We watch forests and coastline for fire and rescue services, often from clearings with no runway.
We want a VTOL fixed-wing surveillance drone that our own workshop can assemble and repair.

1. It takes off and lands vertically, and cruises on its wing at 24 m/s or more.
2. It carries 3.5 kg of payload, including a steerable daylight zoom camera that sees all round, from the horizon to straight down.
3. It stays up for four hours with the full payload, and has five minutes of hover in hand for each flight.
4. Take-off mass is at most 40 kg, the ceiling of our flight permission. At that mass, full vertical thrust is at least 1.5 times the weight.
5. The airframe bears 3.8 g in flight at 40 kg.
6. Span is at most 4.2 m. Taken apart, no piece is longer than 2.4 m, the load floor of our vans. Two people put it together in 20 minutes with hand tools.
7. It stands on rough grass: only the feet may come within 60 mm of level ground.
8. It works from -10 to 40 °C in dry weather, with dust, and is parked in full sun all summer.
9. Battery voltage stays below 60 V d.c. One action from outside makes lift and propulsion safe. Refuelling or recharging between flights needs no cover opened.
10. It shows a red light to port, a green one to starboard, and white flashing lights.
11. We need 30 a year. The build cost should stay below EUR 25,000 each, with all moulds and tools paid for by the first year's aircraft.

The designer's answer:

**Hover and cruise want different engines**

At 40 kg the weight is 392 N, or 98 N for each of four rotors. I expect a 762 mm rotor to need 3.4 N m at 3,700 rpm, which is 1.3 kW each and 5.3 kW in all. Cruise is far gentler. With a lift-to-drag ratio near 10, drag is about 38 N. At 27 m/s that is 1.03 kW of thrust power, or about 1.5 kW at the shaft with a 70% propeller.

One power plant for both would be sized by hover and idle for four hours. A tilting rotor would also put a mechanism in the lift path. So four fixed lift rotors work only at the ends of the flight, and a separate pusher does the cruising.

Batteries alone can't do the cruise. Four hours at 1.5 kW is 6 kWh. A 2.3 kg lift pack holds 0.4 kWh, so that would take about 35 kg of packs. The pusher is therefore a 60 cc, 4 kW petrol twin, with a starter-alternator that recharges the lift packs in flight.

**Rotors, packs and the 60 V line**

Two six-cell packs in series give 44.4 V, and 50.4 V when full. Hover draws about 140 A. Using 80% of 18 Ah gives 18 × 0.8 / 140 × 60 = 6.2 minutes. Rotors of 610 mm would need a quarter more power and last just under five minutes, so they lose.

Each motor gives 3.8 N m continuously and 5.9 N m at its peak. Full thrust is 163 N a rotor, which takes 3.4 × 163 / 98 = 5.7 N m. That is a thin margin, for seconds only. Four motors at 85 A draw 340 A, so the fuse and main plug are rated for 350 A.

**A wing that fits the van**

The span is 3.7 m and the chord tapers from 396 to 285 mm, which gives 1.26 m². At 27 m/s and 40 kg the lift coefficient is 0.70. A one-piece wing would break the 2.4 m limit. The wing has a 1.4 m centre section and two outer panels, whose spars plug 180 mm into the centre spar.

I estimate 360 N m of bending at the fuselage lugs at 3.8 g, and 212 N m at the plug-in joints. The centre spar is a 38.1 × 1.4 mm tube with a section modulus of 1,429 mm³, so it sees 252 MPa. The outer spar, 34.9 × 0.9 mm with 798 mm³, sees 266 MPa. Both are 7075-T6 aluminium, with a yield strength above 450 MPa.

**Skins without a laminating shop**

Carbon laminates would be lighter. But 30 sets a year of hand lay-up, in moulds of that quality, work against the cost aim. I use thermoformed ASA on simple plugs, because ASA stands sunlight. The shells have open shapes and draft, and are trimmed on a router.

A 0.9 mm wing skin would buckle by itself, so it is bonded to a routed foam grid with cells 24 mm wide. Such a strip buckles at 3.75 × (0.9 / 24)² = 0.53% squeeze, against an estimated 0.36% at 3.8 g. Heat uses up the rest: ASA grows about 0.007% per kelvin more than the aluminium spar, so 25 K above the bonding temperature is too much. Full sun exceeds that, so the cells must be narrower. Fairings, control surfaces, pods and legs are sintered PA12, which needs no tools. The fuselage frame is laser-cut plywood with tabs and slots that locate its pieces; the ribs are cut the same way.

**Two booms do three jobs**

Each boom carries two rotors, two legs and one side of the tail. This keeps the rotors off the wing skins and gives the feet a 1.3 m track. The booms are 40 × 1.5 mm tubes of 6061-T6. At full thrust the moment at the front saddle's edge is 163 N × 574 mm = 94 N m, or 56 MPa. It stays about as high between the saddles, so a bonded sleeve makes up for the cable hole there. A 32 mm tube would survive but bend twice as far ahead of the saddle, about 9 mm instead of 4.4 mm.

The rotor discs leave about 153 mm to the wing's leading edge, 55 mm to its trailing edge, and 53 mm to the pusher's disc.

An inverted V closes the booms at the back. A flat tailplane with two fins would need a third control surface or linked rudders; the V needs two servos. Only a quarter of its area counts in yaw, so directional stability has to be worked out, then proved in flight.

**Control torque**

An aileron is 734 mm long and 68 mm deep behind its hinge. At 27 m/s and full throw I allow 446 Pa × 0.050 m² × 0.068 m × 0.3 = 0.45 N m. The servo gives 2 N m continuously. The ruddervators need about 0.22 N m of 1.5 N m. Arm and horn are equally long, so the surface follows its servo one to one. A third 2 N m servo works the throttle.

**Fuel near the balance point, fire behind a wall**

The 8 litre HDPE tank lies under the wing, close to the centre of lift, so burning fuel hardly moves the balance. It is rotomoulded, which suits a hollow piece at this volume. The lift packs sit in the nose against the engine and tail. I estimate the centre of gravity at 6 to 27 mm ahead of the rotors' centre, depending on payload. At 27 mm the front pair carries 392 × 27 / 1,328 = 8 N more than an even share.

Painted plywood walls shut off the tank bay, and the belly drains it at both ends. The engine stands behind the firewall on four rubber isolators and aluminium posts. A steel wire through the upper posts keeps it if the rubber tears.

**The camera**

A 160 mm ball hangs from the lower tray on four dampers, through a round opening in the belly. Pan turns endlessly through a slip ring. Tilt runs from 20° up to 90° down. Direct-drive motors avoid gear play. Each gives 0.1 N m, but a 0.5 kg ball that is 20 mm out of balance takes 0.098 N m. Its real mass and balance have to be worked out, and trimmed with weights.

**Wiring that parts with the structure**

Power leads of 35 mm² run from the packs to copper bus bars, and 6 mm² pairs run on to each controller. They pass through the wing cores and inside the booms. Keyed plugs at each boom, outer wing and tail mate as the parts slide home. The fuel vent rises over the tank and ends at the port chine, to the side of the exhaust.

One red plug through the hatch opens the lift supply, the starter lead and the ignition supply together.

**Assembly and service**

The plywood frame, with the lower tray in it, is bonded into the belly; then tank, deck, turret and upper tray follow. The turret comes out upward once the upper tray is unscrewed. In the field the centre wing can stay on the fuselage. That leaves four M6 bolts for the booms, two M4 for the outer wings and two M4 for the tail. Hinge rods draw out lengthwise, so a damaged surface can be changed alone.

**Check against the brief**

1. Cruise speed: 27 m/s calculated; to be tested.
2. Payload and view: the 3.5 kg is met only with reduced fuel. The camera's travel covers the whole range, but legs and propeller cross the level view, so sight of the horizon is missed in those directions. Folding legs would add mass and leave the propeller in view, so I ask the buyer: may the aircraft turn to look past them?
3. Four hours at full payload: missed. My budget was 29 kg dry, but the pieces and cables add up to about 35 kg with the 1.3 kg turret, an estimate still to be weighed. Full payload then leaves about 2.8 kg of fuel. At roughly 0.9 kg an hour that is three hours; the turret alone allows about five and a half. This is the price of skins without laminates. Four hours take 4 × 0.9 = 3.6 kg of fuel, so enough formed skins must become laminates to save 0.8 kg plus a reserve, since dry mass and fuel use are both estimates, at the cost of moulds and lay-up. Those of the hull must be glass, because carbon would screen the aerials inside, and thinner wing skins need their buckling worked out again. Hover: 6.2 minutes calculated; to be tested.
4. Mass: 40 kg is kept only by limiting fuel, since full tank and full payload together exceed it. Thrust: 4 × 163 / 392 = 1.66 calculated; to be tested.
5. 3.8 g: the plain spar tubes meet it by calculation; their bolt holes, the fittings and the bonded wing are to be load-tested. In hot sun the skin misses it until its cells are narrowed.
6. Span: met, 3.74 m over the lamps. Longest piece: met, a boom with pods at 2.09 m, its rotor blades turned across. Twenty minutes: to be tested.
7. Ground clearance: met under the ball, with 96 mm. Under the pusher's tip it is 68 mm unloaded; the sag of wing and isolators at 40 kg has yet to be worked out, and above 8 mm the legs must grow.
8. Heat, sun and dust: to be tested, and how hot the packs get in the parked hull worked out. Cold: not shown. At -10 °C the packs give less, and they can't be charged below 0 °C, so they need a heater, which isn't in the model yet. The lift motors have no seals and the pods are open to cooling air, so it stays a dry-weather aircraft.
9. Voltage: met, 50.4 V. Safe from outside: met by the red plug. Refuelling: met by a valve on the hull's starboard side at the tank bay, ahead of the firewall. On the stern it would be about 80 mm from a hot silencer, where spilt petrol can catch fire; here it is 200 mm ahead of the nearest one. Fuel-proof paint covers the edge of the valve's hole and both faces of the skin, round the valve and down to the belly, since petrol attacks ASA. Recharging: missed with the engine off, since there is no charging socket outside. One must be added at the nose, away from petrol vapour, to charge the packs with the red plug out; its fuse and the cells' balancing have to be worked out. The model that follows has no such socket and no pack heater, and still has the heavy skins and the 24 mm cells; all four hold up its release.
10. Lights: met by a red lamp on the port wing tip, a green one on the starboard tip and a white strobe on each.
11. Cost: not costed. Parts, labour, moulds and tools have to be priced over 30 aircraft before release. Formed skins, printed fairings, laser-cut frames and stock tube serve it; the laminates that point 3 asks for work against it.

design.py (build123d, millimetres) builds the pieces and their assembly, and ends with product, the parts list, where each made piece names the folder of its shop programs. Its other words: bodies: what moves as one, the first standing still; joins: how the copies of a body hold; joints: a tree, each at 0 in the pose drawn; loops: pins that close a linkage; cables: drawn only; order: each copy with the way it comes from, and how far; show: about six seconds of the product at work; carries: the load of its use; yearly: how many are made in a year; spec: the ratings, loads, sizes and flows of such a product; drives: what moves each axis; tools: tool points with their payload; balances: it walks, flies, swims or balances. Part 1 of 5:

FILE: design.py
"""VTOL fixed-wing surveillance drone. x to port, y aft, z up; the origin is on the floor under the main spar."""
import functools
import math
from bisect import bisect

from build123d import *


GLUE, SEAM = 0.2, 0.17  # bond lines: in seats, and between the trimmed edges of two skins
FIT = 0.3  # play of printed and laser-cut pieces, and of what slides over drawn tube

# Fuselage. Rows: y, half width, depth below and height above the parting, fullness below and above
PARTING_Z = 275
FUSELAGE = ((-858, 9, 6, 8, 2.0, 2.0), (-852, 25, 15, 21, 2.1, 2.0), (-835, 50, 27, 42, 2.4, 2.1), (-800, 80, 40, 69, 2.9, 2.2),
            (-740, 109, 52, 100, 3.5, 2.4), (-650, 135, 61, 134, 4.1, 2.7), (-520, 156, 66, 168, 4.5, 3.2), (-380, 165, 67, 188, 4.5, 3.8),
            (-240, 168, 67, 195, 4.5, 4.2), (-100, 168, 67, 195, 4.5, 4.2), (60, 168, 67, 193, 4.5, 4.2), (170, 168, 67, 186, 4.5, 4.2),
            (262, 164, 66, 170, 4.5, 4.0), (300, 153, 60, 150, 4.3, 3.7), (316, 138, 50, 132, 4.1, 3.5), (320, 122, 39, 118, 4.0, 3.5))
SHELL, DRAFT, STERN_WALL = 1.7, 3, 2  # wall and draft of the formed shells, and the tail cap's end
NOSE_Y, SHELL_FROM, SHELL_TO, STERN_Y = FUSELAGE[0][0], -810, 276, FUSELAGE[-1][0]
BALL_Y, BALL_Z, BALL_D, BAND, OPENING_D = -356, 176, 160, 100, 176
PAN, TILT = -27, 62
PITOT_D, PITOT_TIP, PITOT_OUT, PITOT_LENGTH, PITOT_NIPPLE = 8, (6, 22), 38, 88, 8
STATIC_AT, STATIC_D = (-400, 25), 4  # a static port on each side: y and height above the parting
AIR_PROBE_AT, AIR_PROBE = (-793, 140), (14, 10, 4)  # the knob on the nose: y and angle round the deck; diameter, height and stem
SWITCH_Y, SWITCH_UP, SWITCH, SWITCH_BUSH = (-285, -330), 97, (30, 18, 19), 12  # master and ignition switch, to port
SEAM_STRIPS, SEAM_LAP, SEAM_STRIP_T = ((-734, -474), (-461, -143), (-129, 248)), 12, 1  # between the bulkheads

# Wing, in the frame of its chord plane: the straight trailing edge is y = 0
HALF_SPAN, ROOT_CHORD, TAPER = 1850, 396, 0.06
TRAILING_Y, TRAILING_Z, INCIDENCE = 236, 402, 2.7
WING_FOIL = (0.14, 0.03, 1.0)  # NACA 3414, and half the trailing edge's thickness
SKIN, NOSE_STRIP_T, NOSE_STRIP_DEPTH = 0.9, 0.5, 9

# Booms. Pod rows are measured from the motor's axis
BOOM_X, BOOM_Z, BOOM_D, BOOM_WALL = 650, 372, 40, 1.5
ROTOR_Y, ROTOR_D = (-656, 672), 762
POD_BODY = ((-25, 55, 43, 72, 2.8, 4.0), (0, 58, 45, 74, 2.8, 4.2), (28, 54, 44, 72, 2.9, 4.2), (75, 46, 40, 66, 3.2, 4.2),
            (180, 42, 36, 59, 3.2, 4.0), (205, 36, 32, 46, 2.8, 3.0), (232, 25, 24, 27, 2.1, 2.1), (248, 22, 22, 22, 2.0, 2.0))
FRONT_POD = ((-130, 5, 4, 8, 2.0, 2.0), (-125, 14, 10, 21, 2.0, 2.1), (-110, 24, 19, 35, 2.1, 2.4), (-70, 41, 33, 56, 2.5, 3.2), *POD_BODY)
REAR_POD = ((-130, 22, 22, 22, 2.0, 2.0), (-110, 26, 25, 31, 2.1, 2.3), (-70, 41, 34, 55, 2.5, 3.2), *POD_BODY)
PYLON = ((-140, 22, 22, 23, 2.0, 2.0), (-116, 24, 24, 44, 2.0, 2.6), (-84, 26, 25, 52, 2.0, 3.6), (130, 26, 25, 46, 2.0, 4.0),
         (200, 24, 23, 38, 2.0, 3.0), (238, 22, 22, 29, 2.0, 2.0))
LEG_Y = (-281, 412)
LEG_ROOT = ((-2, 172, 42), (-20, 146, 35), (-42, 126, 29), (-62, 118, 27), (-80, 115, 26))  # z from the boom's axis, chord, thickness
FOOT, PAD = (90, 18), 5

# Tail, in the frame of the port panel: x runs from the apex down to the boom, the trailing edge is y = 0
TAIL_Y, TAIL_CHORD, ANHEDRAL = 1404, 174, 30
TAIL_FOIL = (0.14, 0.0, 1.0)  # NACA 0014
PANEL = BOOM_X / math.cos(math.radians(ANHEDRAL))
THRUST_Z, PUSHER_D = 322, 508
ROTOR_ANGLES, PUSHER_ANGLE = (115, 24, 40, 2), 14  # front port, front starboard, rear port, rear starboard

HULL = Pos(0, 0, PARTING_Z)
WING = Pos(0, TRAILING_Y, TRAILING_Z) * Rot(-INCIDENCE, 0, 0)
BOOM = Pos(BOOM_X, 0, BOOM_Z)
TAIL = Pos(0, TAIL_Y, BOOM_Z + BOOM_X * math.tan(math.radians(ANHEDRAL))) * Rot(0, ANHEDRAL, 0)

# Hatch and wing saddle: the deck's rim in side view, as y and height above the parting
HATCH_TO, SADDLE_TO, FAIRING_SPLIT, FAIRING_RIB = -185, 240, -40, (2, 16)
ROOT_WALL_Y, ROOT_PLUG, ROOT_PLUG_AT, ROOT_SOCKET_DEPTH = -180, (60, 16, 22), (40, 440), 14  # the wing's loom ends in the fairing's front wall
RIM = ((-830, 76), (HATCH_TO, 121), (60, 121), (SADDLE_TO, 125))
HATCH_SLOPE = math.degrees(math.atan2(RIM[1][1] - RIM[0][1], RIM[1][0] - RIM[0][0]))
HATCH = Pos(0, *RIM[1]) * Rot(HATCH_SLOPE, 0, 0)
HATCH_SCREW_Y, HATCH_SCREW_UP = (-675, -485, -233), 12
HATCH_GAP, HATCH_SEAL, HATCH_LEDGE = 1.4, 2, 18  # the foam is squeezed by 30%
BELLY_Z = PARTING_Z - max(row[2] for row in FUSELAGE)
PANEL_Y, PANEL_SIZE, PANEL_OPENING, PANEL_SCREWS, PANEL_T = -190, (110, 84), (86, 60), (98, 72), 1.5
PANEL_SLOT, PANEL_SLOT_Y = (76, 5), (8, 16, 24)

# Plywood frame
PLY, THICK_PLY, RIB_T = 4, 6, 3
NOSE_WALL_Y, FRONT_WALL_Y, MID_WALL_Y, FIREWALL_Y = -741, -468, -138, 256  # their front faces
LOOM_WAYS, LOOM_WAY_D, HOSE_WAYS, HOSE_WAY_D = ((85, THRUST_Z), (-85, THRUST_Z)), 32, ((0, 255),), 18
HARNESS_WAYS, HARNESS_WAY_D = ((145, 300), (-145, 300)), 22
FRAME_X, FRAME_LOW, FRAME_STEP, FRAME_TOP, HALF_LAP = 120, 222, 364, 390, 300  # side frame: inner face and heights
FLOOR_Z, FLOOR_HALF, PITOT_WAY_X, DRAIN_Y, DRAIN_D = 236, 102, 95, (-120, 238), 10
BAY_SEAL, BAY_SEAL_GAP = 298, 4.2  # length of the foam between the mid bulkhead and the wing, which squeezes its 6 by 30%
END_TABS, FLOOR_TABS, NOSE_TABS, TAB = (258, 322), (-80, 90, 210), (-50, 50), 30
LOWER_TRAY, UPPER_TRAY = (-458, -144, 258), (-458, -204, 340)  # front, back, top face
TRAY_T, TRAY_FLANGE, TRAY_BEND, TRAY_BOLT_UP, TRAY_BOLT_IN, CLINCH_HOLE = 2, 20, 2, 12, 14, 4.2
TEE_NUT = (5.2, 5.5, 15, 0.8)  # M4: barrel and its length, flange and its thickness
WIDE_WASHERS = {5: (5.3, 15, 1), 6: (6.4, 18, 1.6)}  # ISO 7093, wherever a head or nut bears on plywood

# Tank and packs
TANK, TANK_Y, TANK_R, TANK_WALL = (226, 280, 146), 12, 25, 3
NECK_D, NECK_BORE, NECK_LENGTH, NECK_UP, NECK_RIM = 50, 24, 26, 18, 6
NECK_THREAD, NECK_PITCH, NECK_THREAD_FROM, CAP_PLAY = (2, 0.8), 5, 19, 0.6  # canister thread 54 x 5: its height and crest; it starts so far below the rim
GASKET, GASKET_SQUEEZED, CAP_TOP, NIPPLE_CIRCLE, NIPPLE, CLUNK = (26, NECK_D + 1, 2), 1.6, 3, 14, 10, (14, 24)
VENT_CLIP_AT, VENT_OUTLET_AT, VENT_OUTLET = (45, 238, 368), (110, 45), (6, 20)  # the outlet: y and angle round the belly; diameter and reach
FILLER_AT, FILLER_D = (190, 60), 12  # the filler valve, to starboard and ahead of the firewall: y and height above the parting
TANK_STRAP_Y, STRAP_W, STRAP_T = (-25, 50), 20, 1.2
TANK_STOP_Y, TANK_STOP_H, TANK_STOP_TAB = TANK_Y + TANK[1] / 2 + 2, 40, (12, 16)  # its tabs: height of their middle, and width
PACK, PACK_PLAY, PACK_STRAP_PITCH, PACK_PLUG_Y, PACK_STOP = (88, 200, 64), 3, 90, 80, (160, 12)
PACK_Y = FRONT_WALL_Y - PACK_PLAY - PACK[1] / 2  # the packs balance the aircraft up to its rated payload, with the tank full or empty
PACK_STRAP_Y = PACK_Y - PACK_STRAP_PITCH / 2, PACK_Y + PACK_STRAP_PITCH / 2
POWER_PLUG, POWER_PIN, POWER_PITCH, LINK_PINS = (24, 40, 22), (10, 14), 20, ((7, 2.5), (7, -2.5), (-7, 2.5), (-7, -2.5))
IGNITION, IGNITION_Z = (44, 64, 26), 316  # outside, on the stern
BACKUP, BACKUP_AT = (36, 100, 40), (-110, -545)

# Wing structure, in the frame of the main spar's axis
SPAR_Z, WING_JOINT, TIP_X = 421, 700, 1807
CENTRE_SPAR, OUTER_SPAR, SPAR_END = (38.1, 1.4), (34.925, 0.9), 1425  # 1 1/2 and 1 3/8 inch seamless drawn tube, and their walls
CENTRE_REAR_SPAR, OUTER_REAR_SPAR, REAR_SPAR_AT = (15.875, 1.4), (12.7, 0.9), (125, -6)  # 5/8 and 1/2 inch round tube
CENTRE_SKIN_X, OUTER_SKIN_X = (GLUE - WING_JOINT, 0, WING_JOINT - GLUE), (WING_JOINT + GLUE, TIP_X - GLUE)
PLUG_IN, REAR_PLUG_IN, LOCK_X, TIP_SCREW_X, TIP_SCREW_WELL, TIP_SPIGOT = 180, 46, 560, TIP_X - 14, (13, 13), 24
SPAR_BORE, LOCK_SEAT_Z, LOCK_NUT_Z = OUTER_SPAR[0] - 2 * OUTER_SPAR[1], 21, 12
TIP_SOCKET, HARDPOINT_PIN = (20, 2, 50), (3, 24)  # side, wall and length; spring pin
COMPASS, COMPASS_AT = (10, 20), (97, -4.5)
HARDPOINT_T, SEAT_Z, FORK, BOLT_Z, BOLT_Y = 12, -11, 8, 7, (-70, 95)
SPAR_SEAT, REAR_SPAR_SEAT = CENTRE_SPAR[0] + FIT, CENTRE_REAR_SPAR[0] + FIT
LUG, LUG_SCREW_Z = (20, 15, 68), (-36, -52)  # the screws are measured from the seat
LUG_TAPPED, LUG_DRILLED = 15, 19
LUG_X = FRAME_X + THICK_PLY + LUG[0] / 2
PLUG_AT, PLUG_D, PLUG_LENGTH = (34, -3), 14, 22
SPAR = Pos(0, 0, SPAR_Z)

# Foam cores: an upper and a lower grid in each wing panel, parted on the plane through both spars
CORE_WEB, CORE_CELL, CORE_RIB, CORE_CAP, CORE_R = 3, 24, 6, 8, 6.2  # spanwise web, cell, cross rib, web over the spar, cells' corners
CORE_NOSE, CORE_CELLS, CORE_HIGH, GROOVE_END_R = 13, (7, 5), 32, 10  # set back from the nose; cells behind the spar, and where the aileron is
CENTRE_CORE_RIBS, OUTER_CORE_RIBS = (112, 160, 310, 460, 610), (880, 1047, 1180, 1282, 1400, 1420, 1610)
CORE = SPAR * Rot(-INCIDENCE, 0, 0)

# Control surfaces: two halves on one hinge rod, with a rib between them
AILERON_X, AILERON_HINGE, AILERON_NOSE, AILERON_HORN_X = (1068, 1432, 1438, 1802), (-68, 5.5), 11, 1250
RUDDER_X, RUDDER_HINGE, RUDDER_NOSE, RUDDER_HORN_X = (60, 386, 392, 718), (-50, 0), 7.8, 652
HINGE_D, HINGE_WALL, END_GAP, FLAP_WALL, FLAP_KEY = 4, 0.5, 1.5, 1.0, (16, 7)
ROD_END, ROD_SCREW_X = 6, PANEL + 13  # how far a hinge rod reaches into its stops, and the screw that shuts the tail's in
AILERON_CUT, AILERON_WEB, RUDDER_CUT, RUDDER_WEB = -76, -84, -56.5, -63  # where the skins end, and the webs' front faces
OUTER_RIB_X = (WING_JOINT + RIB_T / 2, AILERON_X[0] - END_GAP - RIB_T / 2, sum(AILERON_X[1:3]) / 2, TIP_X - RIB_T / 2)
SHORT_RIB_Y = 106  # the two ribs between root and tip start here, behind the main spar
TAIL_SKIN_X, TAIL_RIB_X, TAIL_HINGE_RIB_X = (RUDDER_X[0] - END_GAP, 590), (170, 280, 490), sum(RUDDER_X[1:3]) / 2
TAIL_SKIN_HALF = (TAIL_SKIN_X[1] - TAIL_SKIN_X[0]) / 2 - GLUE
TAIL_SPAR, TAIL_SPAR_Y, TAIL_SPAR_X = (14, 1), -144, (16, 724)
TAIL_WALL = 1.8  # of the tail's apex and roots

# Servos: case length, width, depth under the ears, ears' span, hole pitch along and across, arm. 25-tooth spline
STANDARD_SERVO, SLIM_SERVO = (40.4, 20, 26.7, 54.5, 49.5, 10, 32), (35.5, 15, 22.5, 48, 43, 7.5, 24)
SERVO_UP, EAR_T, ARM_UP, ARM_T, BALL_W, LINK, LINK_THREAD = 10, 2.5, 13, 4, 6, 21, 10
AILERON_SERVO, RUDDER_SERVO = (-180, 9), (-118, 0)

# Boom fittings, in the frame of the boom's axis
BOOM_FROM, BOOM_TO, SOCKET_FROM, TAIL_BOLT_Y = -710, 1300, 1205, 1218
BOOM_SEAT, TAIL_BOLT_SEAT, TAIL_WASHER = BOOM_D + FIT, BOOM_D / 2 + 1.5, (4.3, 9, 0.8)
POD_WALL, POD_SCREWS, MOTOR_OPENING = 1.5, [(x, y) for y in (-56, 170) for x in (-30, 30)], 98
VENT, VENT_X, INTAKE, INTAKE_X = (65, 10), 13, (64, 5), (-15, -5, 5, 15)
CRADLE = (64, 2)  # width and thickness of its webs
WIRE_HOLE, WING_WIRE_Y, POD_WIRE_Y = 20, (43, 65), 182
SADDLE_D, SADDLE_W, SADDLE_L = 46, 22, 25
BOOM_PLUG, BOOM_PLUG_Y, BOOM_SOCKET_HOLE, BOOM_SOCKET_DEPTH, PLUG_NOSE = (32, 38, 16), 55, 18, 4, 11
DOUBLER, BOOM_PIN, GLUE_HOLE = (43, 1.4, 70), (4, 45), 2.5  # tube round the socket's hole; spring pin; for injecting glue once a piece is pinned
DOUBLER_TO = BOLT_Y[1] - SADDLE_L / 2 - FIT
DOUBLER_HOLES = (DOUBLER_TO - BOOM_PLUG_Y, BOOM_SOCKET_HOLE), (DOUBLER[2] - 20, GLUE_HOLE)
CLAMP, CLAMP_BAR, CLAMP_BOLTS, CLAMP_D, CLAMP_BORE = (64, 10, 24), 8, (54, 88), 47, BOOM_D + 0.2
PINCH_W, PINCH_Z, SLIT = 18, -28, 2
PLATE_T, MOTOR_CIRCLE, HUB_CIRCLE = 4, 40, 23  # four M4 under the motor, four M3 in the rotor's hub
MOTOR_D, MOTOR_H, HUB_H, CAP_T = 92, 54, 14, 3
ESC, ESC_Y = (44, 84, 20), 102
TENON, LEG_WALL, LEG_SCREW = 42, 1.6, (13.5, -18, -60)

# Engine, in the frame of its crankshaft, from the front face of its mounting plate
ENGINE_Y, ENGINE_BOLTS, ENGINE_PLATE_T = 384, (80, 65), 6  # four M5
ISOLATOR_D, ISOLATOR, ISOLATOR_STUD, STANDOFF_D, STANDOFF_TAPPED, STANDOFF_DRILLED = 25, 20, 18, 14, 20, 24
STANDOFF = ENGINE_Y - FIREWALL_Y - THICK_PLY - ISOLATOR
CYLINDER_Y, HEAD_X, SILENCER_AT = (54, 44), 94, (56, -58)
SILENCER_D = 30
EXHAUST_Z = SILENCER_AT[1] + SILENCER_D / 2
PUSHER_SEAT, PUSHER_HUB_H, PUSHER_CIRCLE = 212, 20, 29  # 10 pilot, four M5
THROTTLE_X, THROTTLE_AT, THROTTLE_SERVO = -26, (46, -46), (122, -20)
BRACKET_T, BRACKET_SCREWS = 4, ((118, 6), (146, 6))
ENGINE = Pos(0, ENGINE_Y, THRUST_Z)

# Camera turret. Pan and tilt share one drive, measured along its axis from the shaft's flange
BEARING, BEARING_Z, SHAFT_SEAT, HOUSING_SEAT = (17, 26, 5), (5.5, 13.5), 17.01, 26.02  # 6803, pressed on m5, slid into G7 with retaining compound
IDLER_SHANK, IDLER_BUSH, SPACER = (12, 18), (30, 7), (17.1, 19.8, 5)
STATOR_D, STATOR_Z, STACK, WINDING = 40, 24.5, 8, 3.6
HOUSING_D, HOUSING_Z, FLANGE_D, FLANGE_T = 52, (5, 39), 70, 4
SHAFT_FLANGE, SHAFT_BORE, SHAFT_END, PILOT = (36, 4), 9, 38, (16, 2)
SHAFT_CIRCLE, FLANGE_CIRCLE, CAP_CIRCLE, SIDE_CIRCLE, CAP_TAPPED, CAP_DRILLED = 28, 61, 46, 106, 7, 9
BALL_WALL, SIDE_PLATE_D, SHEET, YOKE, YOKE_Z, YOKE_SCREWS = 2, 116, 2, (144, 56, 3), 85, (124, 36)
CAMERA, WINDOW_X, WINDOW_D, WINDOW_Y = (36, 66, 40), 23, 22, -68
DAMPER, DAMPER_STUD, DAMPERS = 15, 10, (150, 150)
TILT_RANGE, PEG_CIRCLE, PEG_ANGLE, PEG_CLEAR = (-20, 90), 80, -125, 16  # a peg meets its stops 3 degrees past each end
TURRET = Pos(0, BALL_Y, BALL_Z)

# Equipment: size, and place on its tray
POWER_UNIT, POWER_UNIT_AT = (130, 84, 42), (-35, -204)
AUTOPILOT, AUTOPILOT_AT = (46, 94, 30), (0, -395)
RADIO, RADIO_AT = (54, 76, 22), (-72, -398)
AIR_SENSOR, AIR_SENSOR_AT = (22, 26, 12), (48, -425)
RECEIVER, RECEIVER_AT = (44, 44, 16), ((88, -412), (88, -335))
ARMING_POST, ARMING_AT, ARMING_HOLE = (24, 60, 84), (44, -345), 45
CURRENT_SENSOR, CURRENT_SENSOR_Y = (24, 11, 26), -48  # ahead of the arming socket, round its lead
AERIAL, AERIAL_AT = (14, 70, 2), (139, 275)
ARMING_TOP = Pos(0, 0, ARMING_POST[2]) * Rot(HATCH_SLOPE, 0, 0)
ARMING_SEAT = Pos(*ARMING_AT, UPPER_TRAY[2]) * ARMING_TOP
FUSE_HOLDER, FUSE_HOLDER_AT = (14, 18, 14), (18, -322)
BOARD, BOARD_AT, BOARD_HOLES, BOARD_POST = (100, 80, 1.6), (-58, -270), (90, 70), 8
BUS_AT, BUS_BLOCK, BUS_BAR, BUS_GAP, BUS_PITCH = (58, -268), (108, 60, 10), (104, 15, 6), 40, 16
BUS_TERMINALS, BUS_FIXINGS = [BUS_PITCH * k for k in range(-2, 3)], (-46, 46)
EAR_OUT, UNIT_EAR, LUG_REACH, LUG_HIGH = 5, 4, 12, 14
MAIN_LUG, MOTOR_LUG = (15, 2.5, 11), (10, 1.7, 5.5)  # palm width and thickness, and barrel, for 35 and 6 mm2
BOARD_PORTS = {"port wing": (30, 33), "port tail": (14, 33), "throttle": (0, 33), "starboard tail": (-14, 33), "starboard wing": (-30, 33),
               "lift 1": (30, 22), "lift 2": (-30, 22), "lift 3": (15, 22), "lift 4": (-15, 22), "ignition": (0, 22),
               "autopilot": (22, -34), "radio": (-2, -34), "main feed": (-42, -18), "backup feed": (-42, 4)}

X, Y, Z = Vector(1, 0, 0), Vector(0, 1, 0), Vector(0, 0, 1)
CUT, KEEP = Mode.SUBTRACT, Mode.INTERSECT
ON_END = (Align.CENTER, Align.CENTER, Align.MIN)
ALL = (-2500, 2500)


# ---------------------------------------------------------------- features

def rod(at, along, d, length, mode=Mode.ADD):
    """A round boss on the part being built."""
    with Locations(facing(at, along)):
        Cylinder(d / 2, length, align=ON_END, mode=mode)


def bore(at, along, d, depth):
    rod(at, along, d, depth, CUT)


def lead_in(at, along, d, size=0.6):
    """The chamfer at the mouth of a bore."""
    with Locations(facing(at, along)):
        Cone(d / 2 + size, d / 2 - size, 2 * size, align=ON_END, mode=CUT)


def brick(xs, ys, zs):
    return Solid.make_box(*(max(s) - min(s) for s in (xs, ys, zs)), Plane((min(xs), min(ys), min(zs))))


def block(xs, ys, zs, mode=Mode.ADD):
    """A pad or pocket between the given limits."""
    with Locations(tuple(sum(s) / 2 for s in (xs, ys, zs))):
        Box(*(max(s) - min(s) for s in (xs, ys, zs)), mode=mode)


def slab(centre, size, radius, zs, mode=Mode.ADD):
    """A pad or pocket with round corners."""
    with BuildSketch(Plane.XY.offset(zs[0])) as outline:
        with Locations(centre):
            RectangleRounded(*size, radius)
    extrude(outline.sketch, zs[1] - zs[0], mode=mode)


def turned(profile, plane=Plane.XY, mode=Mode.ADD):
    """A revolve of (diameter, z) points about the plane's normal."""
    with BuildSketch(Plane(plane.origin, plane.x_dir, -plane.y_dir)) as half:
        Polygon(*[(d / 2, z) for d, z in profile], align=None)
    revolve(half.sketch, Axis(plane.origin, plane.z_dir), mode=mode)


def both(half):
    return -half, half


def corners(width, length):
    return [(x, y) for y in both(length / 2) for x in both(width / 2)]


def circle(d, count, start=45):
    return [(d / 2 * math.cos(a), d / 2 * math.sin(a)) for a in (math.radians(start + 360 * k / count) for k in range(count))]


def mirrored(shape):
    with BuildPart() as other:
        add(mirror(shape, Plane.YZ, mode=Mode.PRIVATE))
    return other.part


# ---------------------------------------------------------------- lofted bodies

def row_at(rows, y):
    """The row at y, on curves that pass through the given rows and never overshoot them."""
    k = min(max(bisect([r[0] for r in rows], y) - 1, 0), len(rows) - 2)
    step = rows[k + 1][0] - rows[k][0]
    t = (y - rows[k][0]) / step

    def slope(j, i):
        runs = [(rows[m + 1][0] - rows[m][0], rows[m + 1][i] - rows[m][i]) for m in (j - 1, j) if 0 <= m < len(rows) - 1]
        (a, p), (b, q) = runs[0], runs[-1]
        return 3 * (a + b) / ((a + 2 * b) * a / p + (2 * a + b) * b / q) if p * q > 0 else 0

    return [(1 + 2 * t) * (1 - t) ** 2 * rows[k][i] + t * (1 - t) ** 2 * step * slope(k, i)
            + t * t * (3 - 2 * t) * rows[k + 1][i] + t * t * (t - 1) * step * slope(k + 1, i) for i in range(1, 6)]


def skin_point(rows, y, side, angle):
    """A point on the upper (side 1) or lower half of a body; the angle runs from port, 0, to starboard, 180."""
    half, below, above, n_below, n_above = row_at(rows, y)
    high, n = (above, n_above) if side > 0 else (below, n_below)
    c, s = math.cos(math.radians(angle)), math.sin(math.radians(angle))
    r = (abs(c) ** n + abs(s) ** n) ** (-1 / n)
    lean = math.tan(math.radians(DRAFT)) if rows is FUSELAGE else 0
    return Vector((half - lean * high * r * s) * r * c, y, side * high * r * s)


def skin_normal(rows, y, side, angle):
    along = skin_point(rows, y + 0.05, side, angle) - skin_point(rows, y - 0.05, side, angle)
    around = skin_point(rows, y, side, angle + 0.05) - skin_point(rows, y, side, angle - 0.05)
    return along.cross(around).normalized() * side


def girth(rows, y, side, inset=0.0):
    """Half the outline at y, moved in from the skin by inset."""
    steps, points = 24 if rows is FUSELAGE else 16, []
    for k in range(steps + 1):
        n = skin_normal(rows, y, side, 180 * k / steps)
        n = Vector(n.X, 0, n.Z if 0 < k < steps else 0)
        p = skin_point(rows, y, side, 180 * k / steps) - n * (inset / n.length ** 2)
        points.append(p if 0 < k < steps else Vector(p.X, y, 0))
    return Edge.make_spline(points, parameters=list(range(steps + 1)))


def stations(rows, y0, y1):
    """Places for a loft's sections, closer together at its ends and where the skin is steep."""
    fine = [y0 + (y1 - y0) * k / 1000 for k in range(1001)]
    line, run = [skin_point(rows, y, 1, 45) for y in fine], [0]
    for a, b in zip(line, line[1:]):
        run.append(run[-1] + (b - a).length)
    count = round(1.3 * math.sqrt(run[-1]))
    shares = [0.15 * k / count + 0.85 * math.sin(math.pi * k / count / 2) ** 2 for k in range(1, count)]
    return [y0, *(fine[bisect(run, run[-1] * share)] for share in shares), y1]


def closed(*edges):
    """A wire through the edges in turn, with straight lines across the gaps."""
    gaps = [Edge.make_line(a @ 1, b @ 0) if (a @ 1 - b @ 0).length > 1e-6 else None for a, b in zip(edges, edges[1:] + edges[:1])]
    return Wire([e for couple in zip(edges, gaps) for e in couple if e is not None])


def hoop(rows, y, inset=0.0):
    return Wire([girth(rows, y, 1, inset), girth(rows, y, -1, inset)])


@functools.cache
def body(rows, y0, y1, inset=0.0):
    return Solid.make_loft([hoop(rows, y, inset) for y in stations(rows, y0, y1)])


@functools.cache
def half_shell(rows, y0, y1, side, outer, inner):
    return Solid.make_loft([closed(girth(rows, y, side, outer), girth(rows, y, side, inner).reversed()) for y in stations(rows, y0, y1)])


# ---------------------------------------------------------------- aerofoils

def chord_at(x):
    return ROOT_CHORD - TAPER * abs(x)


def foil_z(foil, chord, y, side):
    """Height of a four-digit NACA section's upper (1) or lower (-1) face, or of its camber line (0)."""
    thick, camber, edge = foil
    u = max(1 + y / chord, 0)
    mean = camber * (1 - ((u - 0.4) / (0.4 if u < 0.4 else 0.6)) ** 2)
    half = 5 * thick * (0.2969 * u ** 0.5 - 0.126 * u - 0.3516 * u ** 2 + 0.2843 * u ** 3 - 0.1036 * u ** 4)
    return chord * mean + side * (chord * half + edge * u)


def foil_edge(foil, chord, x, side, inset=0.0, to=0.0, seam=0.0):
    """One face of the section at x, from the nose back to y = to, moved in by inset."""
    points = [Vector(x, inset - chord, side * seam / 2)]
    for k in range(1, 21):
        y = (chord + to) * (k / 20) ** 2 - chord
        rise = (foil_z(foil, chord, y + 0.01, side) - foil_z(foil, chord, y - 0.01, side)) / 0.02
        shift = side * inset / math.hypot(1, rise)
        points.append(Vector(x, y + shift * rise * (k < 20), foil_z(foil, chord, y, side) - shift))
    return Edge.make_spline(points, parameters=list(range(21)))


def foil_wire(foil, chord, x, inset=0.0, to=0.0):
    return closed(foil_edge(foil, chord, x, 1, inset, to), foil_edge(foil, chord, x, -1, inset, to).reversed())


def wing_body(x0, x1, inset=0.0, to=0.0):
    return Solid.make_loft([foil_wire(WING_FOIL, chord_at(x), x, inset, to) for x in (x0, x1)], ruled=True)


def tail_body(x0, x1, inset=0.0, to=0.0):
    return Solid.extrude(Face(foil_wire(TAIL_FOIL, TAIL_CHORD, x0, inset, to)), X * (x1 - x0))


def fin(rows, inset=0.0, to=0.0):
    """An upright streamlined body through rows of z, chord and thickness."""
    return Solid.make_loft([foil_wire((thick / chord, 0, 1.0), chord, 0, inset, to * chord).moved(Pos(0, chord / 2, z) * Rot(0, 90, 0)) for z, chord, thick in rows])


def blade(rows, hand):
    """A propeller blade along x through rows of radius, chord, thickness and pitch angle."""
    return Solid.make_loft([foil_wire((thick / chord, 0.03, 0.3), chord, 0).moved(Pos(r, 0, 0) * Rot(0, 0, 90 + 90 * hand) * Rot(-pitch, 0, 0) * Pos(0, 0.58 * chord, 0))
                            for r, chord, thick, pitch in rows])


def flip(place):
    """The place of a port copy's fellow on the starboard side."""
    p = Plane(place)
    return Plane((-p.origin.X, p.origin.Y, p.origin.Z), (p.x_dir.X, -p.x_dir.Y, -p.x_dir.Z), (-p.z_dir.X, p.z_dir.Y, p.z_dir.Z)).location


def pair(*places):
    """Each place on the port side, followed by its fellow: odd copies are to port."""
    return [q for p in places for q in (p, flip(p))]


def facing(at, along):
    """The place of a round piece with its z along the given way."""
    return Plane(origin=at, z_dir=along).location


# ---------------------------------------------------------------- fuselage

def rim_z(y):
    return RIM[1][1] + min(y - HATCH_TO, 0) * math.tan(math.radians(HATCH_SLOPE))


def on_deck(y, z):
    """The point of the port skin at that height above the parting, and the way out."""
    angle = min((a / 4 for a in range(20, 320)), key=lambda a: abs(skin_point(FUSELAGE, y, 1, a).Z - z))
    return skin_point(FUSELAGE, y, 1, angle), skin_normal(FUSELAGE, y, 1, angle)


def hatch_screw(y):
    return on_deck(y, rim_z(y) + HATCH_SCREW_UP)


STATIC_PORTS = [Plane(p) for p in pair(facing(*on_deck(*STATIC_AT)))]
SWITCHES = [Plane(at, Z.cross(out), out) for at, out in (on_deck(y, SWITCH_UP) for y in SWITCH_Y)]
OUTLET, KNOB = (Plane(skin_point(FUSELAGE, y, side, angle), z_dir=skin_normal(FUSELAGE, y, side, angle)) for (y, angle), side in ((VENT_OUTLET_AT, -1), (AIR_PROBE_AT, 1)))
FILLER = Plane(flip(facing(*on_deck(*FILLER_AT))))
DECK_HOLES = [(FILLER, FILLER_D + GLUE)] + [(p, STATIC_D + GLUE) for p in STATIC_PORTS] + [(p, SWITCH_BUSH + GLUE) for p in SWITCHES] + [(KNOB, AIR_PROBE[2] + GLUE)]


def hatch_holes():
    return [Plane(HATCH.inverse() * p) for y in HATCH_SCREW_Y for p in pair(facing(*hatch_screw(y)))]


def make_belly_shell():
    with BuildPart() as belly:
        add(half_shell(FUSELAGE, SHELL_FROM, SHELL_TO, -1, 0, SHELL))
        block(ALL, (SHELL_FROM + GLUE, SHELL_TO - GLUE), (-SEAM / 2, -300), KEEP)
        bore((0, BALL_Y, 0), -Z, OPENING_D, 100)
        slab((0, PANEL_Y), PANEL_OPENING, 8, (-100, 0), CUT)
        for y in DRAIN_Y:
            bore((0, y, 0), -Z, DRAIN_D, 100)  # the tank bay is drained and aired at both ends
        bore(OUTLET.origin + OUTLET.z_dir, -OUTLET.z_dir, VENT_OUTLET[0] + GLUE, 5)
        for x, y in corners(*PANEL_SCREWS):
            bore((x, PANEL_Y + y, 0), -Z, 3.4, 100)
    return belly.part


def make_deck_shell():
    with BuildPart() as deck:
        add(half_shell(FUSELAGE, SHELL_FROM, SHELL_TO, 1, 0, SHELL))
        with BuildSketch(Plane.YZ):
            Polygon(*RIM, (SADDLE_TO, 300), (RIM[0][0], 300), align=None)
        extrude(amount=300, both=True, mode=CUT)
        block(ALL, (SHELL_FROM + GLUE, SHELL_TO - GLUE), (SEAM / 2, 300), KEEP)
        for hole, d in DECK_HOLES:
            bore(hole.origin + hole.z_dir, -hole.z_dir, d, 5)
    return deck.part


def seam_frame(ys):
    """A port seam strip lies along y, with z outward."""
    front, back = (skin_point(FUSELAGE, y, 1, 0) for y in ys)
    return Plane(front - X * 5, -Z, (back - front).cross(Z)).location, (back - front).length


def seam_lap(y, side, inset):
    """Up or down the hull's inside from the port seam."""
    wall = girth(FUSELAGE, y, side, SHELL + GLUE + inset)
    return Edge.make_spline([wall @ ((SEAM_LAP + 4) * k / 3 / wall.length) for k in range(4)], parameters=list(range(4)))


@functools.cache
def make_seam_strip(ys):
    """Bonded behind the seam, half on the belly; the other half leads the deck on and laps it"""
    frame, length = seam_frame(ys)
    sections = [closed(seam_lap(y, 1, 0), seam_lap(y, 1, SEAM_STRIP_T).reversed(), seam_lap(y, -1, SEAM_STRIP_T), seam_lap(y, -1, 0).reversed())
                for y in stations(FUSELAGE, ys[0] - 6, ys[1] + 6)]
    with BuildPart() as strip:
        add(Solid.make_loft(sections).moved(frame.inverse()))
        block(both(SEAM_LAP), (0, length), ALL, KEEP)
    return strip.part


def hatch_skin():
    return half_shell(FUSELAGE, SHELL_FROM, HATCH_TO + 3, 1, 0, SHELL).moved(HATCH.inverse())


ARMING_WAY = ((HULL * HATCH).inverse() * ARMING_SEAT * Pos(0, 0, 2 * POWER_PLUG[2])).position


def make_hatch():
    with BuildPart() as hatch:
        add(hatch_skin())
        block(ALL, (-900, -HATCH_GAP), (HATCH_GAP, 200), KEEP)
        for hole in hatch_holes():
            bore(hole.origin + hole.z_dir, -hole.z_dir, 5, 5)
        bore(ARMING_WAY, -Z, ARMING_HOLE, 10)  # the arming plug is pulled from outside
    return hatch.part


def hatch_strip(ys, zs):
    """Foam that is stuck on the hatch's edge, drawn at its free height."""
    with BuildPart() as seal:
        add(hatch_skin())
        block(ALL, ys, zs, KEEP)
    return seal.part


def make_hatch_rim_seal():
    return hatch_strip((-900, -HATCH_GAP), (HATCH_GAP - HATCH_SEAL, HATCH_GAP))


def make_hatch_end_seal():
    return hatch_strip((-HATCH_GAP, HATCH_SEAL - HATCH_GAP), (HATCH_GAP - HATCH_SEAL, 200))


@functools.cache
def make_hatch_tab(y):
    """Bonded inside the deck's rim; it takes the insert of one hatch screw."""
    at, out = hatch_screw(y)
    with BuildPart() as tab:
        add(half_shell(FUSELAGE, y - 12, y + 14, 1, SHELL + GLUE, SHELL + GLUE + 7))
        block((at.X - 18, 200), ALL, (rim_z(y) - 24, at.Z + 8), KEEP)
        bore(at, -out, 5, 14)
    return tab.part


def make_nose_cap():
    with BuildPart() as cap:
        add(body(FUSELAGE, NOSE_Y, SHELL_FROM))
        add(body(FUSELAGE, SHELL_FROM - 4, SHELL_FROM + 14, SHELL + GLUE))  # spigot
        add(body(FUSELAGE, NOSE_Y + 16, SHELL_FROM + 16, SHELL + 2.2), mode=CUT)
        rod((0, NOSE_Y + 8, 0), Y, PITOT_D + 6, 36)
        bore((0, NOSE_Y, 0), Y, PITOT_D + FIT, 60)
    return cap.part


def make_tail_cap():
    with BuildPart() as cap:
        add(body(FUSELAGE, SHELL_TO, STERN_Y))
        add(body(FUSELAGE, SHELL_TO - 12, SHELL_TO + 4, SHELL + GLUE))  # spigot
        add(body(FUSELAGE, SHELL_TO - 14, SHELL_TO + 8, SHELL + 1.6), mode=CUT)
        add(body(FUSELAGE, SHELL_TO + 5, STERN_Y - STERN_WALL, STERN_WALL), mode=CUT)
        for x, z in corners(*ENGINE_BOLTS):
            bore((x, STERN_Y, THRUST_Z - PARTING_Z + z), -Y, ISOLATOR_D + 3, 5)
        for (x, z), d in zip(LOOM_WAYS + HOSE_WAYS, (24, 24, 16)):  # leads and cooling air, fuel hose
            bore((x, STERN_Y, z - PARTING_Z), -Y, d, 5)
        for x, z in ears(IGNITION, (0, IGNITION_Z - PARTING_Z)):  # bosses for the ignition unit
            rod((x, STERN_Y - 1, z), -Y, 9, 10)
            bore((x, STERN_Y, z), -Y, 2.3, 11)
    return cap.part


def wing_fairing(y0, y1, bolt_y, ribs):
    """The fuselage's top over the wing"""
    with BuildPart() as fairing:
        add(half_shell(FUSELAGE, y0, y1, 1, 0, SHELL))
        for y in ribs:
            rim = girth(FUSELAGE, y, 1, SHELL / 2)
            depth = 6 if y < WING_WIRE_Y[1] else FAIRING_RIB[1]  # shallow where the loom passes under it
            extrude(Face(closed(rim) if y == ROOT_WALL_Y else closed(rim, girth(FUSELAGE, y, 1, depth).reversed())), FAIRING_RIB[0] / 2, both=True)
        with BuildSketch(Plane.YZ):
            Polygon((-300, RIM[1][1] + FIT), (-118, RIM[1][1] + FIT), (-118, 135), (SADDLE_TO, 127), (SADDLE_TO, 300), (-300, 300), align=None)
        extrude(amount=300, both=True, mode=KEEP)
        wing = Solid.make_loft([foil_wire(WING_FOIL, chord_at(x), x, -GLUE, 6) for x in (-200, 0, 200)], ruled=True)
        add(wing.moved(HULL.inverse() * WING), mode=CUT)
        for x in both(LUG_X):
            bore((x, bolt_y, 100), Z, 12, 100)
    return fairing.part


def make_front_fairing():
    """Its front face meets the hatch's seal, over a ledge that reaches under the hatch."""
    ribs = ROOT_WALL_Y, -130, -90
    with BuildPart() as fairing:
        add(wing_fairing(HATCH_TO - 8, FAIRING_SPLIT, BOLT_Y[0], ribs))
        split(bisect_by=Plane(HATCH * Rot(-90, 0, 0)))
        with BuildPart():
            add(half_shell(FUSELAGE, HATCH_TO - HATCH_LEDGE, ribs[0], 1, SHELL + 0.5, SHELL + 2))
            block(ALL, ALL, (RIM[1][1] + 2, 300), KEEP)
        with BuildSketch(Plane.XZ.offset(-ROOT_WALL_Y)):
            with Locations([(x, ROOT_PLUG_AT[1] - PARTING_Z) for x in both(ROOT_PLUG_AT[0])]):
                RectangleRounded(ROOT_PLUG[0] + FIT, ROOT_PLUG[1] + FIT, 2)
        extrude(amount=FAIRING_RIB[0], both=True, mode=CUT)
    return fairing.part


def make_rear_fairing():
    return wing_fairing(FAIRING_SPLIT, SADDLE_TO - 1, BOLT_Y[1], (84, 140, 205, 232))


def make_belly_panel():
    with BuildPart() as panel:
        with BuildSketch():
            RectangleRounded(*PANEL_SIZE, 6)
            with Locations(corners(*PANEL_SCREWS)):
                Circle(1.7, mode=CUT)
            with Locations([(0, y) for y in PANEL_SLOT_Y]):
                SlotOverall(*PANEL_SLOT, mode=CUT)  # air comes in round the ball, and leaves here under the power unit
        extrude(amount=PANEL_T)
    return panel.part


def make_panel_frame():
    with BuildPart() as frame:
        slab((0, 0), PANEL_SIZE, 6, (0, 12))
        slab((0, 0), [s - 6 for s in PANEL_SIZE], 3, (2, 12), CUT)
        slab((0, 0), PANEL_OPENING, 8, (0, 2), CUT)
        for x, y in corners(*PANEL_SCREWS):
            rod((x, y, 0), Z, 8, 8)
            bore((x, y, 0), Z, 2.3, 8)
    return frame.part


def window(x0, x1, y0, y1, radius=12):
    with Locations(((x0 + x1) / 2, (y0 + y1) / 2)):
        RectangleRounded(x1 - x0, y1 - y0, radius, mode=CUT)


def mortises(places, width, height):
    with Locations(places):
        Rectangle(width + GLUE, height + GLUE, mode=CUT)


def bulkhead_outline(y, top):
    """The fuselage's inside at y, laid flat, up to the given height above the floor."""
    add(Face(hoop(FUSELAGE, y, SHELL + GLUE / 2)).moved(Pos(0, PARTING_Z, 0) * Rot(-90, 0, 0) * Pos(0, -y, 0)))
    Rectangle(400, 2 * top, mode=KEEP)


FRAME_MORTISES = [(x, z) for x in both(FRAME_X + THICK_PLY / 2) for z in END_TABS]
FLOOR_MORTISES = [(x, FLOOR_Z - PLY / 2) for x in NOSE_TABS]


def make_nose_bulkhead():
    with BuildPart() as wall:
        with BuildSketch():
            bulkhead_outline(NOSE_WALL_Y, 335)
            window(-70, 70, 256, 315, 20)
            with Locations((PITOT_WAY_X, PARTING_Z)):
                Circle(5, mode=CUT)  # pitot hose
            mortises(FLOOR_MORTISES, TAB, PLY)
        extrude(amount=PLY)
    return wall.part


def make_front_bulkhead():
    with BuildPart() as wall:
        with BuildSketch():
            bulkhead_outline(FRONT_WALL_Y, FRAME_STEP)
            window(-100, 100, 266, 420, 20)
            mortises(FLOOR_MORTISES, TAB, PLY)
            mortises(FRAME_MORTISES, THICK_PLY, TAB)
        extrude(amount=PLY)
    return wall.part


def under_wing(gap, aft=PLY / 2):
    """A line across the fuselage at the mid bulkhead, so far below the wing."""
    y = (WING.inverse() * Pos(0, MID_WALL_Y + aft, TRAILING_Z)).position.Y
    return [(x, (WING * Pos(x, y, foil_z(WING_FOIL, chord_at(x), y, -1))).position.Z - gap) for x in (BAY_SEAL / 2, 0, -BAY_SEAL / 2)]


def make_mid_bulkhead():
    """It shuts the tank bay off from the electrics."""
    with BuildPart() as wall:
        with BuildSketch():
            bulkhead_outline(MID_WALL_Y, PARTING_Z + RIM[1][1])
            Polygon(*under_wing(BAY_SEAL_GAP), *((x, FRAME_TOP) for x in both(BAY_SEAL / 2)), align=None)
            mortises([(x, HALF_LAP + 60) for x in both(FRAME_X + THICK_PLY / 2)], THICK_PLY, 120)
            with Locations(*HARNESS_WAYS):
                Circle(HARNESS_WAY_D / 2, mode=CUT)
        extrude(amount=PLY)
    return wall.part


def make_bay_seal():
    """Drawn as the wing squeezes it. Sealant fills the grommets and the corners beside it"""
    with BuildPart() as seal:
        for z in (0, PLY):
            with BuildSketch(Plane.XY.offset(z)):
                Polygon(*under_wing(-FIT, PLY - z), *under_wing(BAY_SEAL_GAP)[::-1], align=None)
        loft(ruled=True)
    return seal.part


def make_firewall():
    with BuildPart() as wall:
        with BuildSketch():
            bulkhead_outline(FIREWALL_Y + THICK_PLY, 500)
            mortises(FRAME_MORTISES, THICK_PLY, TAB)
            with Locations([(x, THRUST_Z + z) for x, z in corners(*ENGINE_BOLTS)]):
                Circle(3.3, mode=CUT)
            for places, d in ((LOOM_WAYS, LOOM_WAY_D), (HOSE_WAYS, HOSE_WAY_D)):
                with Locations(*places):
                    Circle(d / 2, mode=CUT)
        extrude(amount=THICK_PLY)
    return wall.part


def tray_bolts(tray):
    return [(y, tray[2] + TRAY_BOLT_UP) for y in (tray[0] + TRAY_BOLT_IN, tray[1] - TRAY_BOLT_IN)]


def make_side_frame():
    front = FRONT_WALL_Y + PLY
    with BuildPart() as frame:
        with BuildSketch(Plane.YZ):
            Polygon((front, FRAME_LOW), (FIREWALL_Y, FRAME_LOW), (FIREWALL_Y, FRAME_TOP), (-160, FRAME_TOP), (-200, FRAME_STEP), (front, FRAME_STEP), align=None)
            for y, thick in ((front, PLY), (FIREWALL_Y, THICK_PLY)):
                with Locations([(y, z) for z in END_TABS]):
                    Rectangle(2 * thick, TAB)
            mortises([(y, FLOOR_Z - PLY / 2) for y in FLOOR_TABS], TAB, PLY + 0.1)
            mortises([(MID_WALL_Y + PLY / 2, HALF_LAP - 60)], PLY, 120)
            mortises([(TANK_STOP_Y + PLY / 2, FLOOR_Z + TANK_STOP_TAB[0])], PLY + 0.1, TANK_STOP_TAB[1])
            for limits in ((-425, -310, 250, 330), (-290, -175, 250, 330), (-100, 2, 250, 338), (22, 124, 250, 338), (144, 232, 262, 355)):
                window(*limits, 20)
            with Locations(tray_bolts(LOWER_TRAY) + tray_bolts(UPPER_TRAY)):
                Circle(TEE_NUT[0] / 2, mode=CUT)
            with Locations([(y, SPAR_Z + SEAT_Z + z) for y in BOLT_Y for z in LUG_SCREW_Z]):
                Circle(2.75, mode=CUT)
        extrude(amount=THICK_PLY / 2, both=True)
    return frame.part


def strap_slots(at, width):
    with Locations([(at[0] + x, at[1]) for x in both(width / 2 + 2)]):
        Rectangle(4, STRAP_W + 2, mode=CUT)


def make_tank_floor():
    front = MID_WALL_Y + PLY + GLUE
    with BuildPart() as floor:
        with BuildSketch():
            with Locations((0, (front + FIREWALL_Y) / 2)):
                Rectangle(2 * FRAME_X, FIREWALL_Y - front)
            with Locations([(0, y) for y in FLOOR_TABS]):
                Rectangle(2 * (FRAME_X + THICK_PLY), TAB)
            with Locations([(x, y) for x in both(FRAME_X) for y in TANK_STRAP_Y]):
                Rectangle(2 * FRAME_X - TANK[0], STRAP_W + 2, mode=CUT)
            for y0, y1 in ((-114, -44), (-6, 31), (69, 135), (172, 240)):
                window(-84, 84, y0, y1)
        extrude(amount=PLY)
    return floor.part


def make_tank_stop():
    """Keeps the tank from sliding aft."""
    with BuildPart() as stop:
        with BuildSketch():
            Rectangle(2 * FRAME_X, TANK_STOP_H, align=(Align.CENTER, Align.MIN))
            with Locations((0, TANK_STOP_TAB[0])):
                Rectangle(2 * (FRAME_X + THICK_PLY), TANK_STOP_TAB[1])
        extrude(amount=PLY)
    return stop.part


def make_battery_floor():
    """Narrow in the nose, with a shelf to starboard for the backup pack."""
    front, back, shelf_x, shelf_y = NOSE_WALL_Y + PLY - PACK_Y, FRONT_WALL_Y - PACK_Y, BACKUP_AT[0] - BACKUP[0] / 2, BACKUP_AT[1] - PACK_Y
    with BuildPart() as floor:
        with BuildSketch():
            Polygon((-78, front), (78, front), (FLOOR_HALF, front + 42), (FLOOR_HALF, back), (shelf_x, back), (shelf_x, shelf_y - 45),
                    (-FLOOR_HALF, shelf_y - 70), (-FLOOR_HALF, front + 42), align=None)
            with Locations([(x, (front + back) / 2) for x in NOSE_TABS]):
                Rectangle(TAB, back - front + 2 * PLY)
            for y in PACK_STRAP_Y:
                strap_slots((0, y - PACK_Y), 2 * PACK[0])
            strap_slots((BACKUP_AT[0], shelf_y), BACKUP[0])
            window(-30, 30, -70, 70)
        extrude(amount=PLY)
    return floor.part


def make_vent_clip():
    """Bonded to the firewall; its eye holds the loop of the tank's vent hose up"""
    reach = FIREWALL_Y - VENT_CLIP_AT[1]
    with BuildPart() as clip:
        block(both(10), (reach - 2, reach), (0, 12))
        block(both(2.5), (0, reach), (0, 6))
        rod((0, 0, 0), Z, 10, 6)
        bore((0, 0, 0), Z, 5, 6)
    return clip.part


def make_pack_stop():
    """The strapped packs lie between it and the front bulkhead."""
    with BuildPart() as stop:
        slab((0, 0), PACK_STOP, 2, (0, THICK_PLY))
    return stop.part


def ears(size, at=(0, 0)):
    """The two screws of a box of equipment."""
    return [(at[0], at[1] + y) for y in both(size[1] / 2 + EAR_OUT)]


UPPER_UNITS = ((AUTOPILOT, AUTOPILOT_AT), (RADIO, RADIO_AT), (AIR_SENSOR, AIR_SENSOR_AT), *((RECEIVER, at) for at in RECEIVER_AT),
               (ARMING_POST, ARMING_AT), (FUSE_HOLDER, FUSE_HOLDER_AT))
BOARD_POSTS = [(BOARD_AT[0] + x, BOARD_AT[1] + y) for x, y in corners(*BOARD_HOLES)]
UPPER_SCREWS = [p for unit in UPPER_UNITS for p in ears(*unit)] + [(BUS_AT[0] + x, BUS_AT[1]) for x in BUS_FIXINGS]
LOWER_SCREWS = ears(POWER_UNIT, POWER_UNIT_AT)
UPPER_CLINCHES, LOWER_CLINCHES = ([(x, y - BALL_Y) for x, y in places] for places in (UPPER_SCREWS + BOARD_POSTS, LOWER_SCREWS))  # M3 clinch nuts and posts

def tray_channel(tray, clinches):
    """A tray with both edges folded up; its origin is on its top face, over the turret."""
    with BuildSketch(Plane.XZ.offset(BALL_Y - tray[1])) as section:
        with Locations((0, 50)):
            RectangleRounded(2 * FRAME_X, 100 + 2 * TRAY_T, TRAY_BEND + TRAY_T)
            RectangleRounded(2 * (FRAME_X - TRAY_T), 100, TRAY_BEND, mode=CUT)
        Rectangle(400, 2 * TRAY_FLANGE, mode=KEEP)
    extrude(section.sketch, tray[1] - tray[0])
    for y, z in tray_bolts(tray):
        bore((-FRAME_X, y - BALL_Y, TRAY_BOLT_UP), X, 4.5, 2 * FRAME_X)
    for x, y in clinches:
        bore((x, y, 0), -Z, CLINCH_HOLE, TRAY_T)


def make_lower_tray():
    with BuildPart() as tray:
        tray_channel(LOWER_TRAY, LOWER_CLINCHES)
        with BuildSketch():
            Circle(OPENING_D / 2)
            with Locations(corners(*DAMPERS)):
                Circle(2.25)
            with Locations((POWER_UNIT_AT[0], POWER_UNIT_AT[1] - BALL_Y)):
                RectangleRounded(106, 64, 10)
                with Locations((105, 0)):
                    RectangleRounded(64, 84, 10)
        extrude(amount=-TRAY_T, mode=CUT)
    return tray.part


def make_upper_tray():
    with BuildPart() as tray:
        tray_channel(UPPER_TRAY, UPPER_CLINCHES)
        for (x, y), size in ((BOARD_AT, (76, 72)), (AUTOPILOT_AT, (30, 76)), (RADIO_AT, (38, 60)), (BUS_AT, (74, 42)), ((0, -219), (170, 14)), ((-44, -328), (82, 16))):
            slab((x, y - BALL_Y), size, 6, (-TRAY_T, 0), CUT)  # lightening windows and cable ways
    return tray.part


def fork_and_thread(depth):
    """The slot that takes a wing hardpoint, and the M6 hole under it."""
    half = HARDPOINT_T / 2 + 0.1
    with BuildSketch(Plane.XZ) as slot:
        Polygon((-half, 0), (half, 0), (half, FORK - 1), (half + 1, FORK), (-half - 1, FORK), (-half, FORK - 1), align=None)
    extrude(slot.sketch, LUG[1], both=True, mode=CUT)
    bore((0, 0, 0), -Z, 6, depth)


def make_wing_lug():
    with BuildPart() as lug:
        block(both(LUG[0] / 2), both(LUG[1] / 2), (FORK - LUG[2], FORK))
        fork_and_thread(LUG_TAPPED)
        bore((0, 0, 0), -Z, 5, LUG_DRILLED)
        for z in LUG_SCREW_Z:
            bore((-LUG[0] / 2, 0, z), X, 5, LUG[0])
    return lug.part


def neck_thread(turns, play=0.0):
    """Turns of the moulded thread, with flanks of 30 degrees; z = 0 is the neck's rim. With play, the lower flank stays where it bears."""
    high, crest = NECK_THREAD
    r, flank = NECK_D / 2, math.tan(math.radians(30))
    with BuildPart(mode=Mode.PRIVATE) as turn:
        with BuildLine():
            Helix(NECK_PITCH, NECK_PITCH, r)
        with BuildSketch(Plane.XZ):
            lower, upper = ([(r + out, s * (crest / 2 + (high - out) * flank) + more) for out in (-0.4, high + play)] for s, more in ((-1, 0), (1, play)))
            Polygon(*lower, *upper[::-1], align=None)
        sweep(is_frenet=True)
    return [turn.part.moved(Pos(0, 0, k * NECK_PITCH - NECK_THREAD_FROM)) for k in turns]


def tank_form(inset):
    with BuildPart() as form:
        Box(*(size - 2 * inset for size in TANK))
        fillet(form.edges(), TANK_R - inset)
        rod((0, 0, NECK_UP), Y, NECK_D - 2 * inset, TANK[1] / 2 + NECK_LENGTH - inset)
        root, rim = (e for e in form.edges().filter_by(GeomType.CIRCLE).sort_by(Axis.Y) if e.is_closed)
        fillet(rim, NECK_RIM - inset)
        fillet(root, 4 + inset)
        if not inset:
            for turn in neck_thread((0, 1)):
                add(turn.moved(Pos(0, TANK[1] / 2 + NECK_LENGTH, NECK_UP) * Rot(-90, 0, 0)))
    return form.part


def make_fuel_tank():
    """8 litres, at the centre of gravity."""
    with BuildPart() as tank:
        add(tank_form(0))
        add(tank_form(TANK_WALL), mode=CUT)
        bore((0, TANK[1] / 2, NECK_UP), Y, NECK_BORE, NECK_LENGTH)
    return tank.part


def make_tube(d, wall, length):
    with BuildPart() as tube:
        with BuildSketch():
            Circle(d / 2)
            Circle(d / 2 - wall, mode=CUT)
        extrude(amount=length)
    return tube.part


def make_arming_post():
    """Holds the arming socket up under the hatch, and the current sensor on a shelf ahead of it."""
    w, l, h = ARMING_POST
    with BuildPart() as post:
        slab((0, 0), (w, l), 3, (0, h + 5))
        slab((0, 0), (w, l + 4 * EAR_OUT), 3, (0, UNIT_EAR))
        split(bisect_by=Plane(ARMING_TOP), keep=Keep.BOTTOM)
        with BuildSketch(Plane.YZ):
            with Locations((0, h / 2)):
                RectangleRounded(l - 20, h - 14, 8)
        extrude(amount=w, both=True, mode=CUT)
        with Locations(ARMING_TOP):
            block(both(w / 2), (CURRENT_SENSOR_Y - CURRENT_SENSOR[1] / 2, 4 - l / 2), (-4, 0))
        for x, y in ears(ARMING_POST):
            bore((x, y, 0), Z, 3.4, UNIT_EAR)
            bore((x, y, UNIT_EAR), Z, 8, h)
        with Locations(ARMING_TOP), Locations(ears(POWER_PLUG)):
            Hole(1.15, 11)
    return post.part


def make_bus_block():
    with BuildPart() as base:
        slab((0, 0), BUS_BLOCK[:2], 3, (0, UNIT_EAR))
        slab((0, 0), (80, 3), 1, (0, 30))  # a dropped tool can't bridge the bars
        for y in both(BUS_GAP / 2):
            slab((0, y), (BUS_BLOCK[0], 20), 3, (0, BUS_BLOCK[2] + 2))
            slab((0, y), (BUS_BAR[0] + 2 * FIT, BUS_BAR[1] + 2 * FIT), FIT, (BUS_BLOCK[2], BUS_BLOCK[2] + 2), CUT)
            slab((0, y), (76, 8), 3, (UNIT_EAR, BUS_BLOCK[2]), CUT)  # room for the terminal screws' tips
            for x in BUS_FIXINGS:
                bore((x, y, 2), Z, 2.3, BUS_BLOCK[2])
        for x in BUS_FIXINGS:
            bore((x, 0, 0), Z, 3.4, UNIT_EAR)
    return base.part


def make_bus_bar():
    with BuildPart() as bar:
        Box(*BUS_BAR, align=ON_END)
        for xs, d in ((BUS_TERMINALS, 6), (BUS_FIXINGS, 3.4)):
            for x in xs:
                bore((x, 0, 0), Z, d, BUS_BAR[2])
    return bar.part


def make_avionics_board():
    with BuildPart() as board:
        with BuildSketch():
            Rectangle(*BOARD[:2])
            with Locations(corners(*BOARD_HOLES)):
                Circle(1.6, mode=CUT)
        extrude(amount=BOARD[2])
    return board.part


# ---------------------------------------------------------------- servo bays and control surfaces

class Linkage:
    """A servo and what it moves, on parallel axes along x. Arm and horn hang down and are equally long."""

    def __init__(self, frame, x, servo_at, hinge_at, servo):
        self.frame, self.x, self.servo, self.arm = frame, x, servo, servo[-1]
        self.axle, self.hinge = Vector(x, *servo_at), Vector(x, *hinge_at)
        self.ears_x = x - ARM_T / 2 - ARM_UP
        self.middle = servo_at[0] + (servo[0] - servo[1]) / 2
        self.ear_holes = [Vector(self.ears_x, self.middle + y, servo_at[1] + z) for z, y in corners(servo[5], servo[4])]
        self.balls = [p - Vector((ARM_T + BALL_W) / 2, 0, self.arm) for p in (self.axle, self.hinge)]
        self.way = (self.hinge - self.axle).normalized()
        self.rod_length = round((self.hinge - self.axle).length) - 2 * (LINK - LINK_THREAD + 2)
        self.bay = (self.ears_x - servo[2] - 2, x + 6), (self.middle - servo[3] / 2 - 2, self.middle + servo[3] / 2 + 2)
        self.centre = tuple(sum(s) / 2 for s in self.bay)
        self.cover = [s[1] - s[0] + more for s, more in zip(self.bay, (20, 6))]
        self.cover_screws = [(self.centre[0] + dx, self.centre[1] + dy) for dx, dy in corners(self.cover[0] - 10, self.cover[1] - 16)]
        self.seat = frame * Pos(self.ears_x, *servo_at) * Rot(0, 90, 0)


AILERON = Linkage(WING, AILERON_HORN_X, AILERON_SERVO, AILERON_HINGE, STANDARD_SERVO)
RUDDER = Linkage(TAIL, RUDDER_HORN_X, RUDDER_SERVO, RUDDER_HINGE, SLIM_SERVO)
THROTTLE = Linkage(ENGINE, THROTTLE_X, THROTTLE_SERVO, THROTTLE_AT, STANDARD_SERVO)


def cover_screws(link):
    """Where a servo cover's screws meet the lower skin, and the way out."""
    def under(x, y):
        return Vector(x, y, foil_z(WING_FOIL, chord_at(x), y, -1) if link is AILERON else foil_z(TAIL_FOIL, TAIL_CHORD, y, -1))
    return [(under(x, y), (under(x, y + 1) - under(x, y - 1)).cross(under(x + 1, y) - under(x, y)).normalized()) for x, y in link.cover_screws]
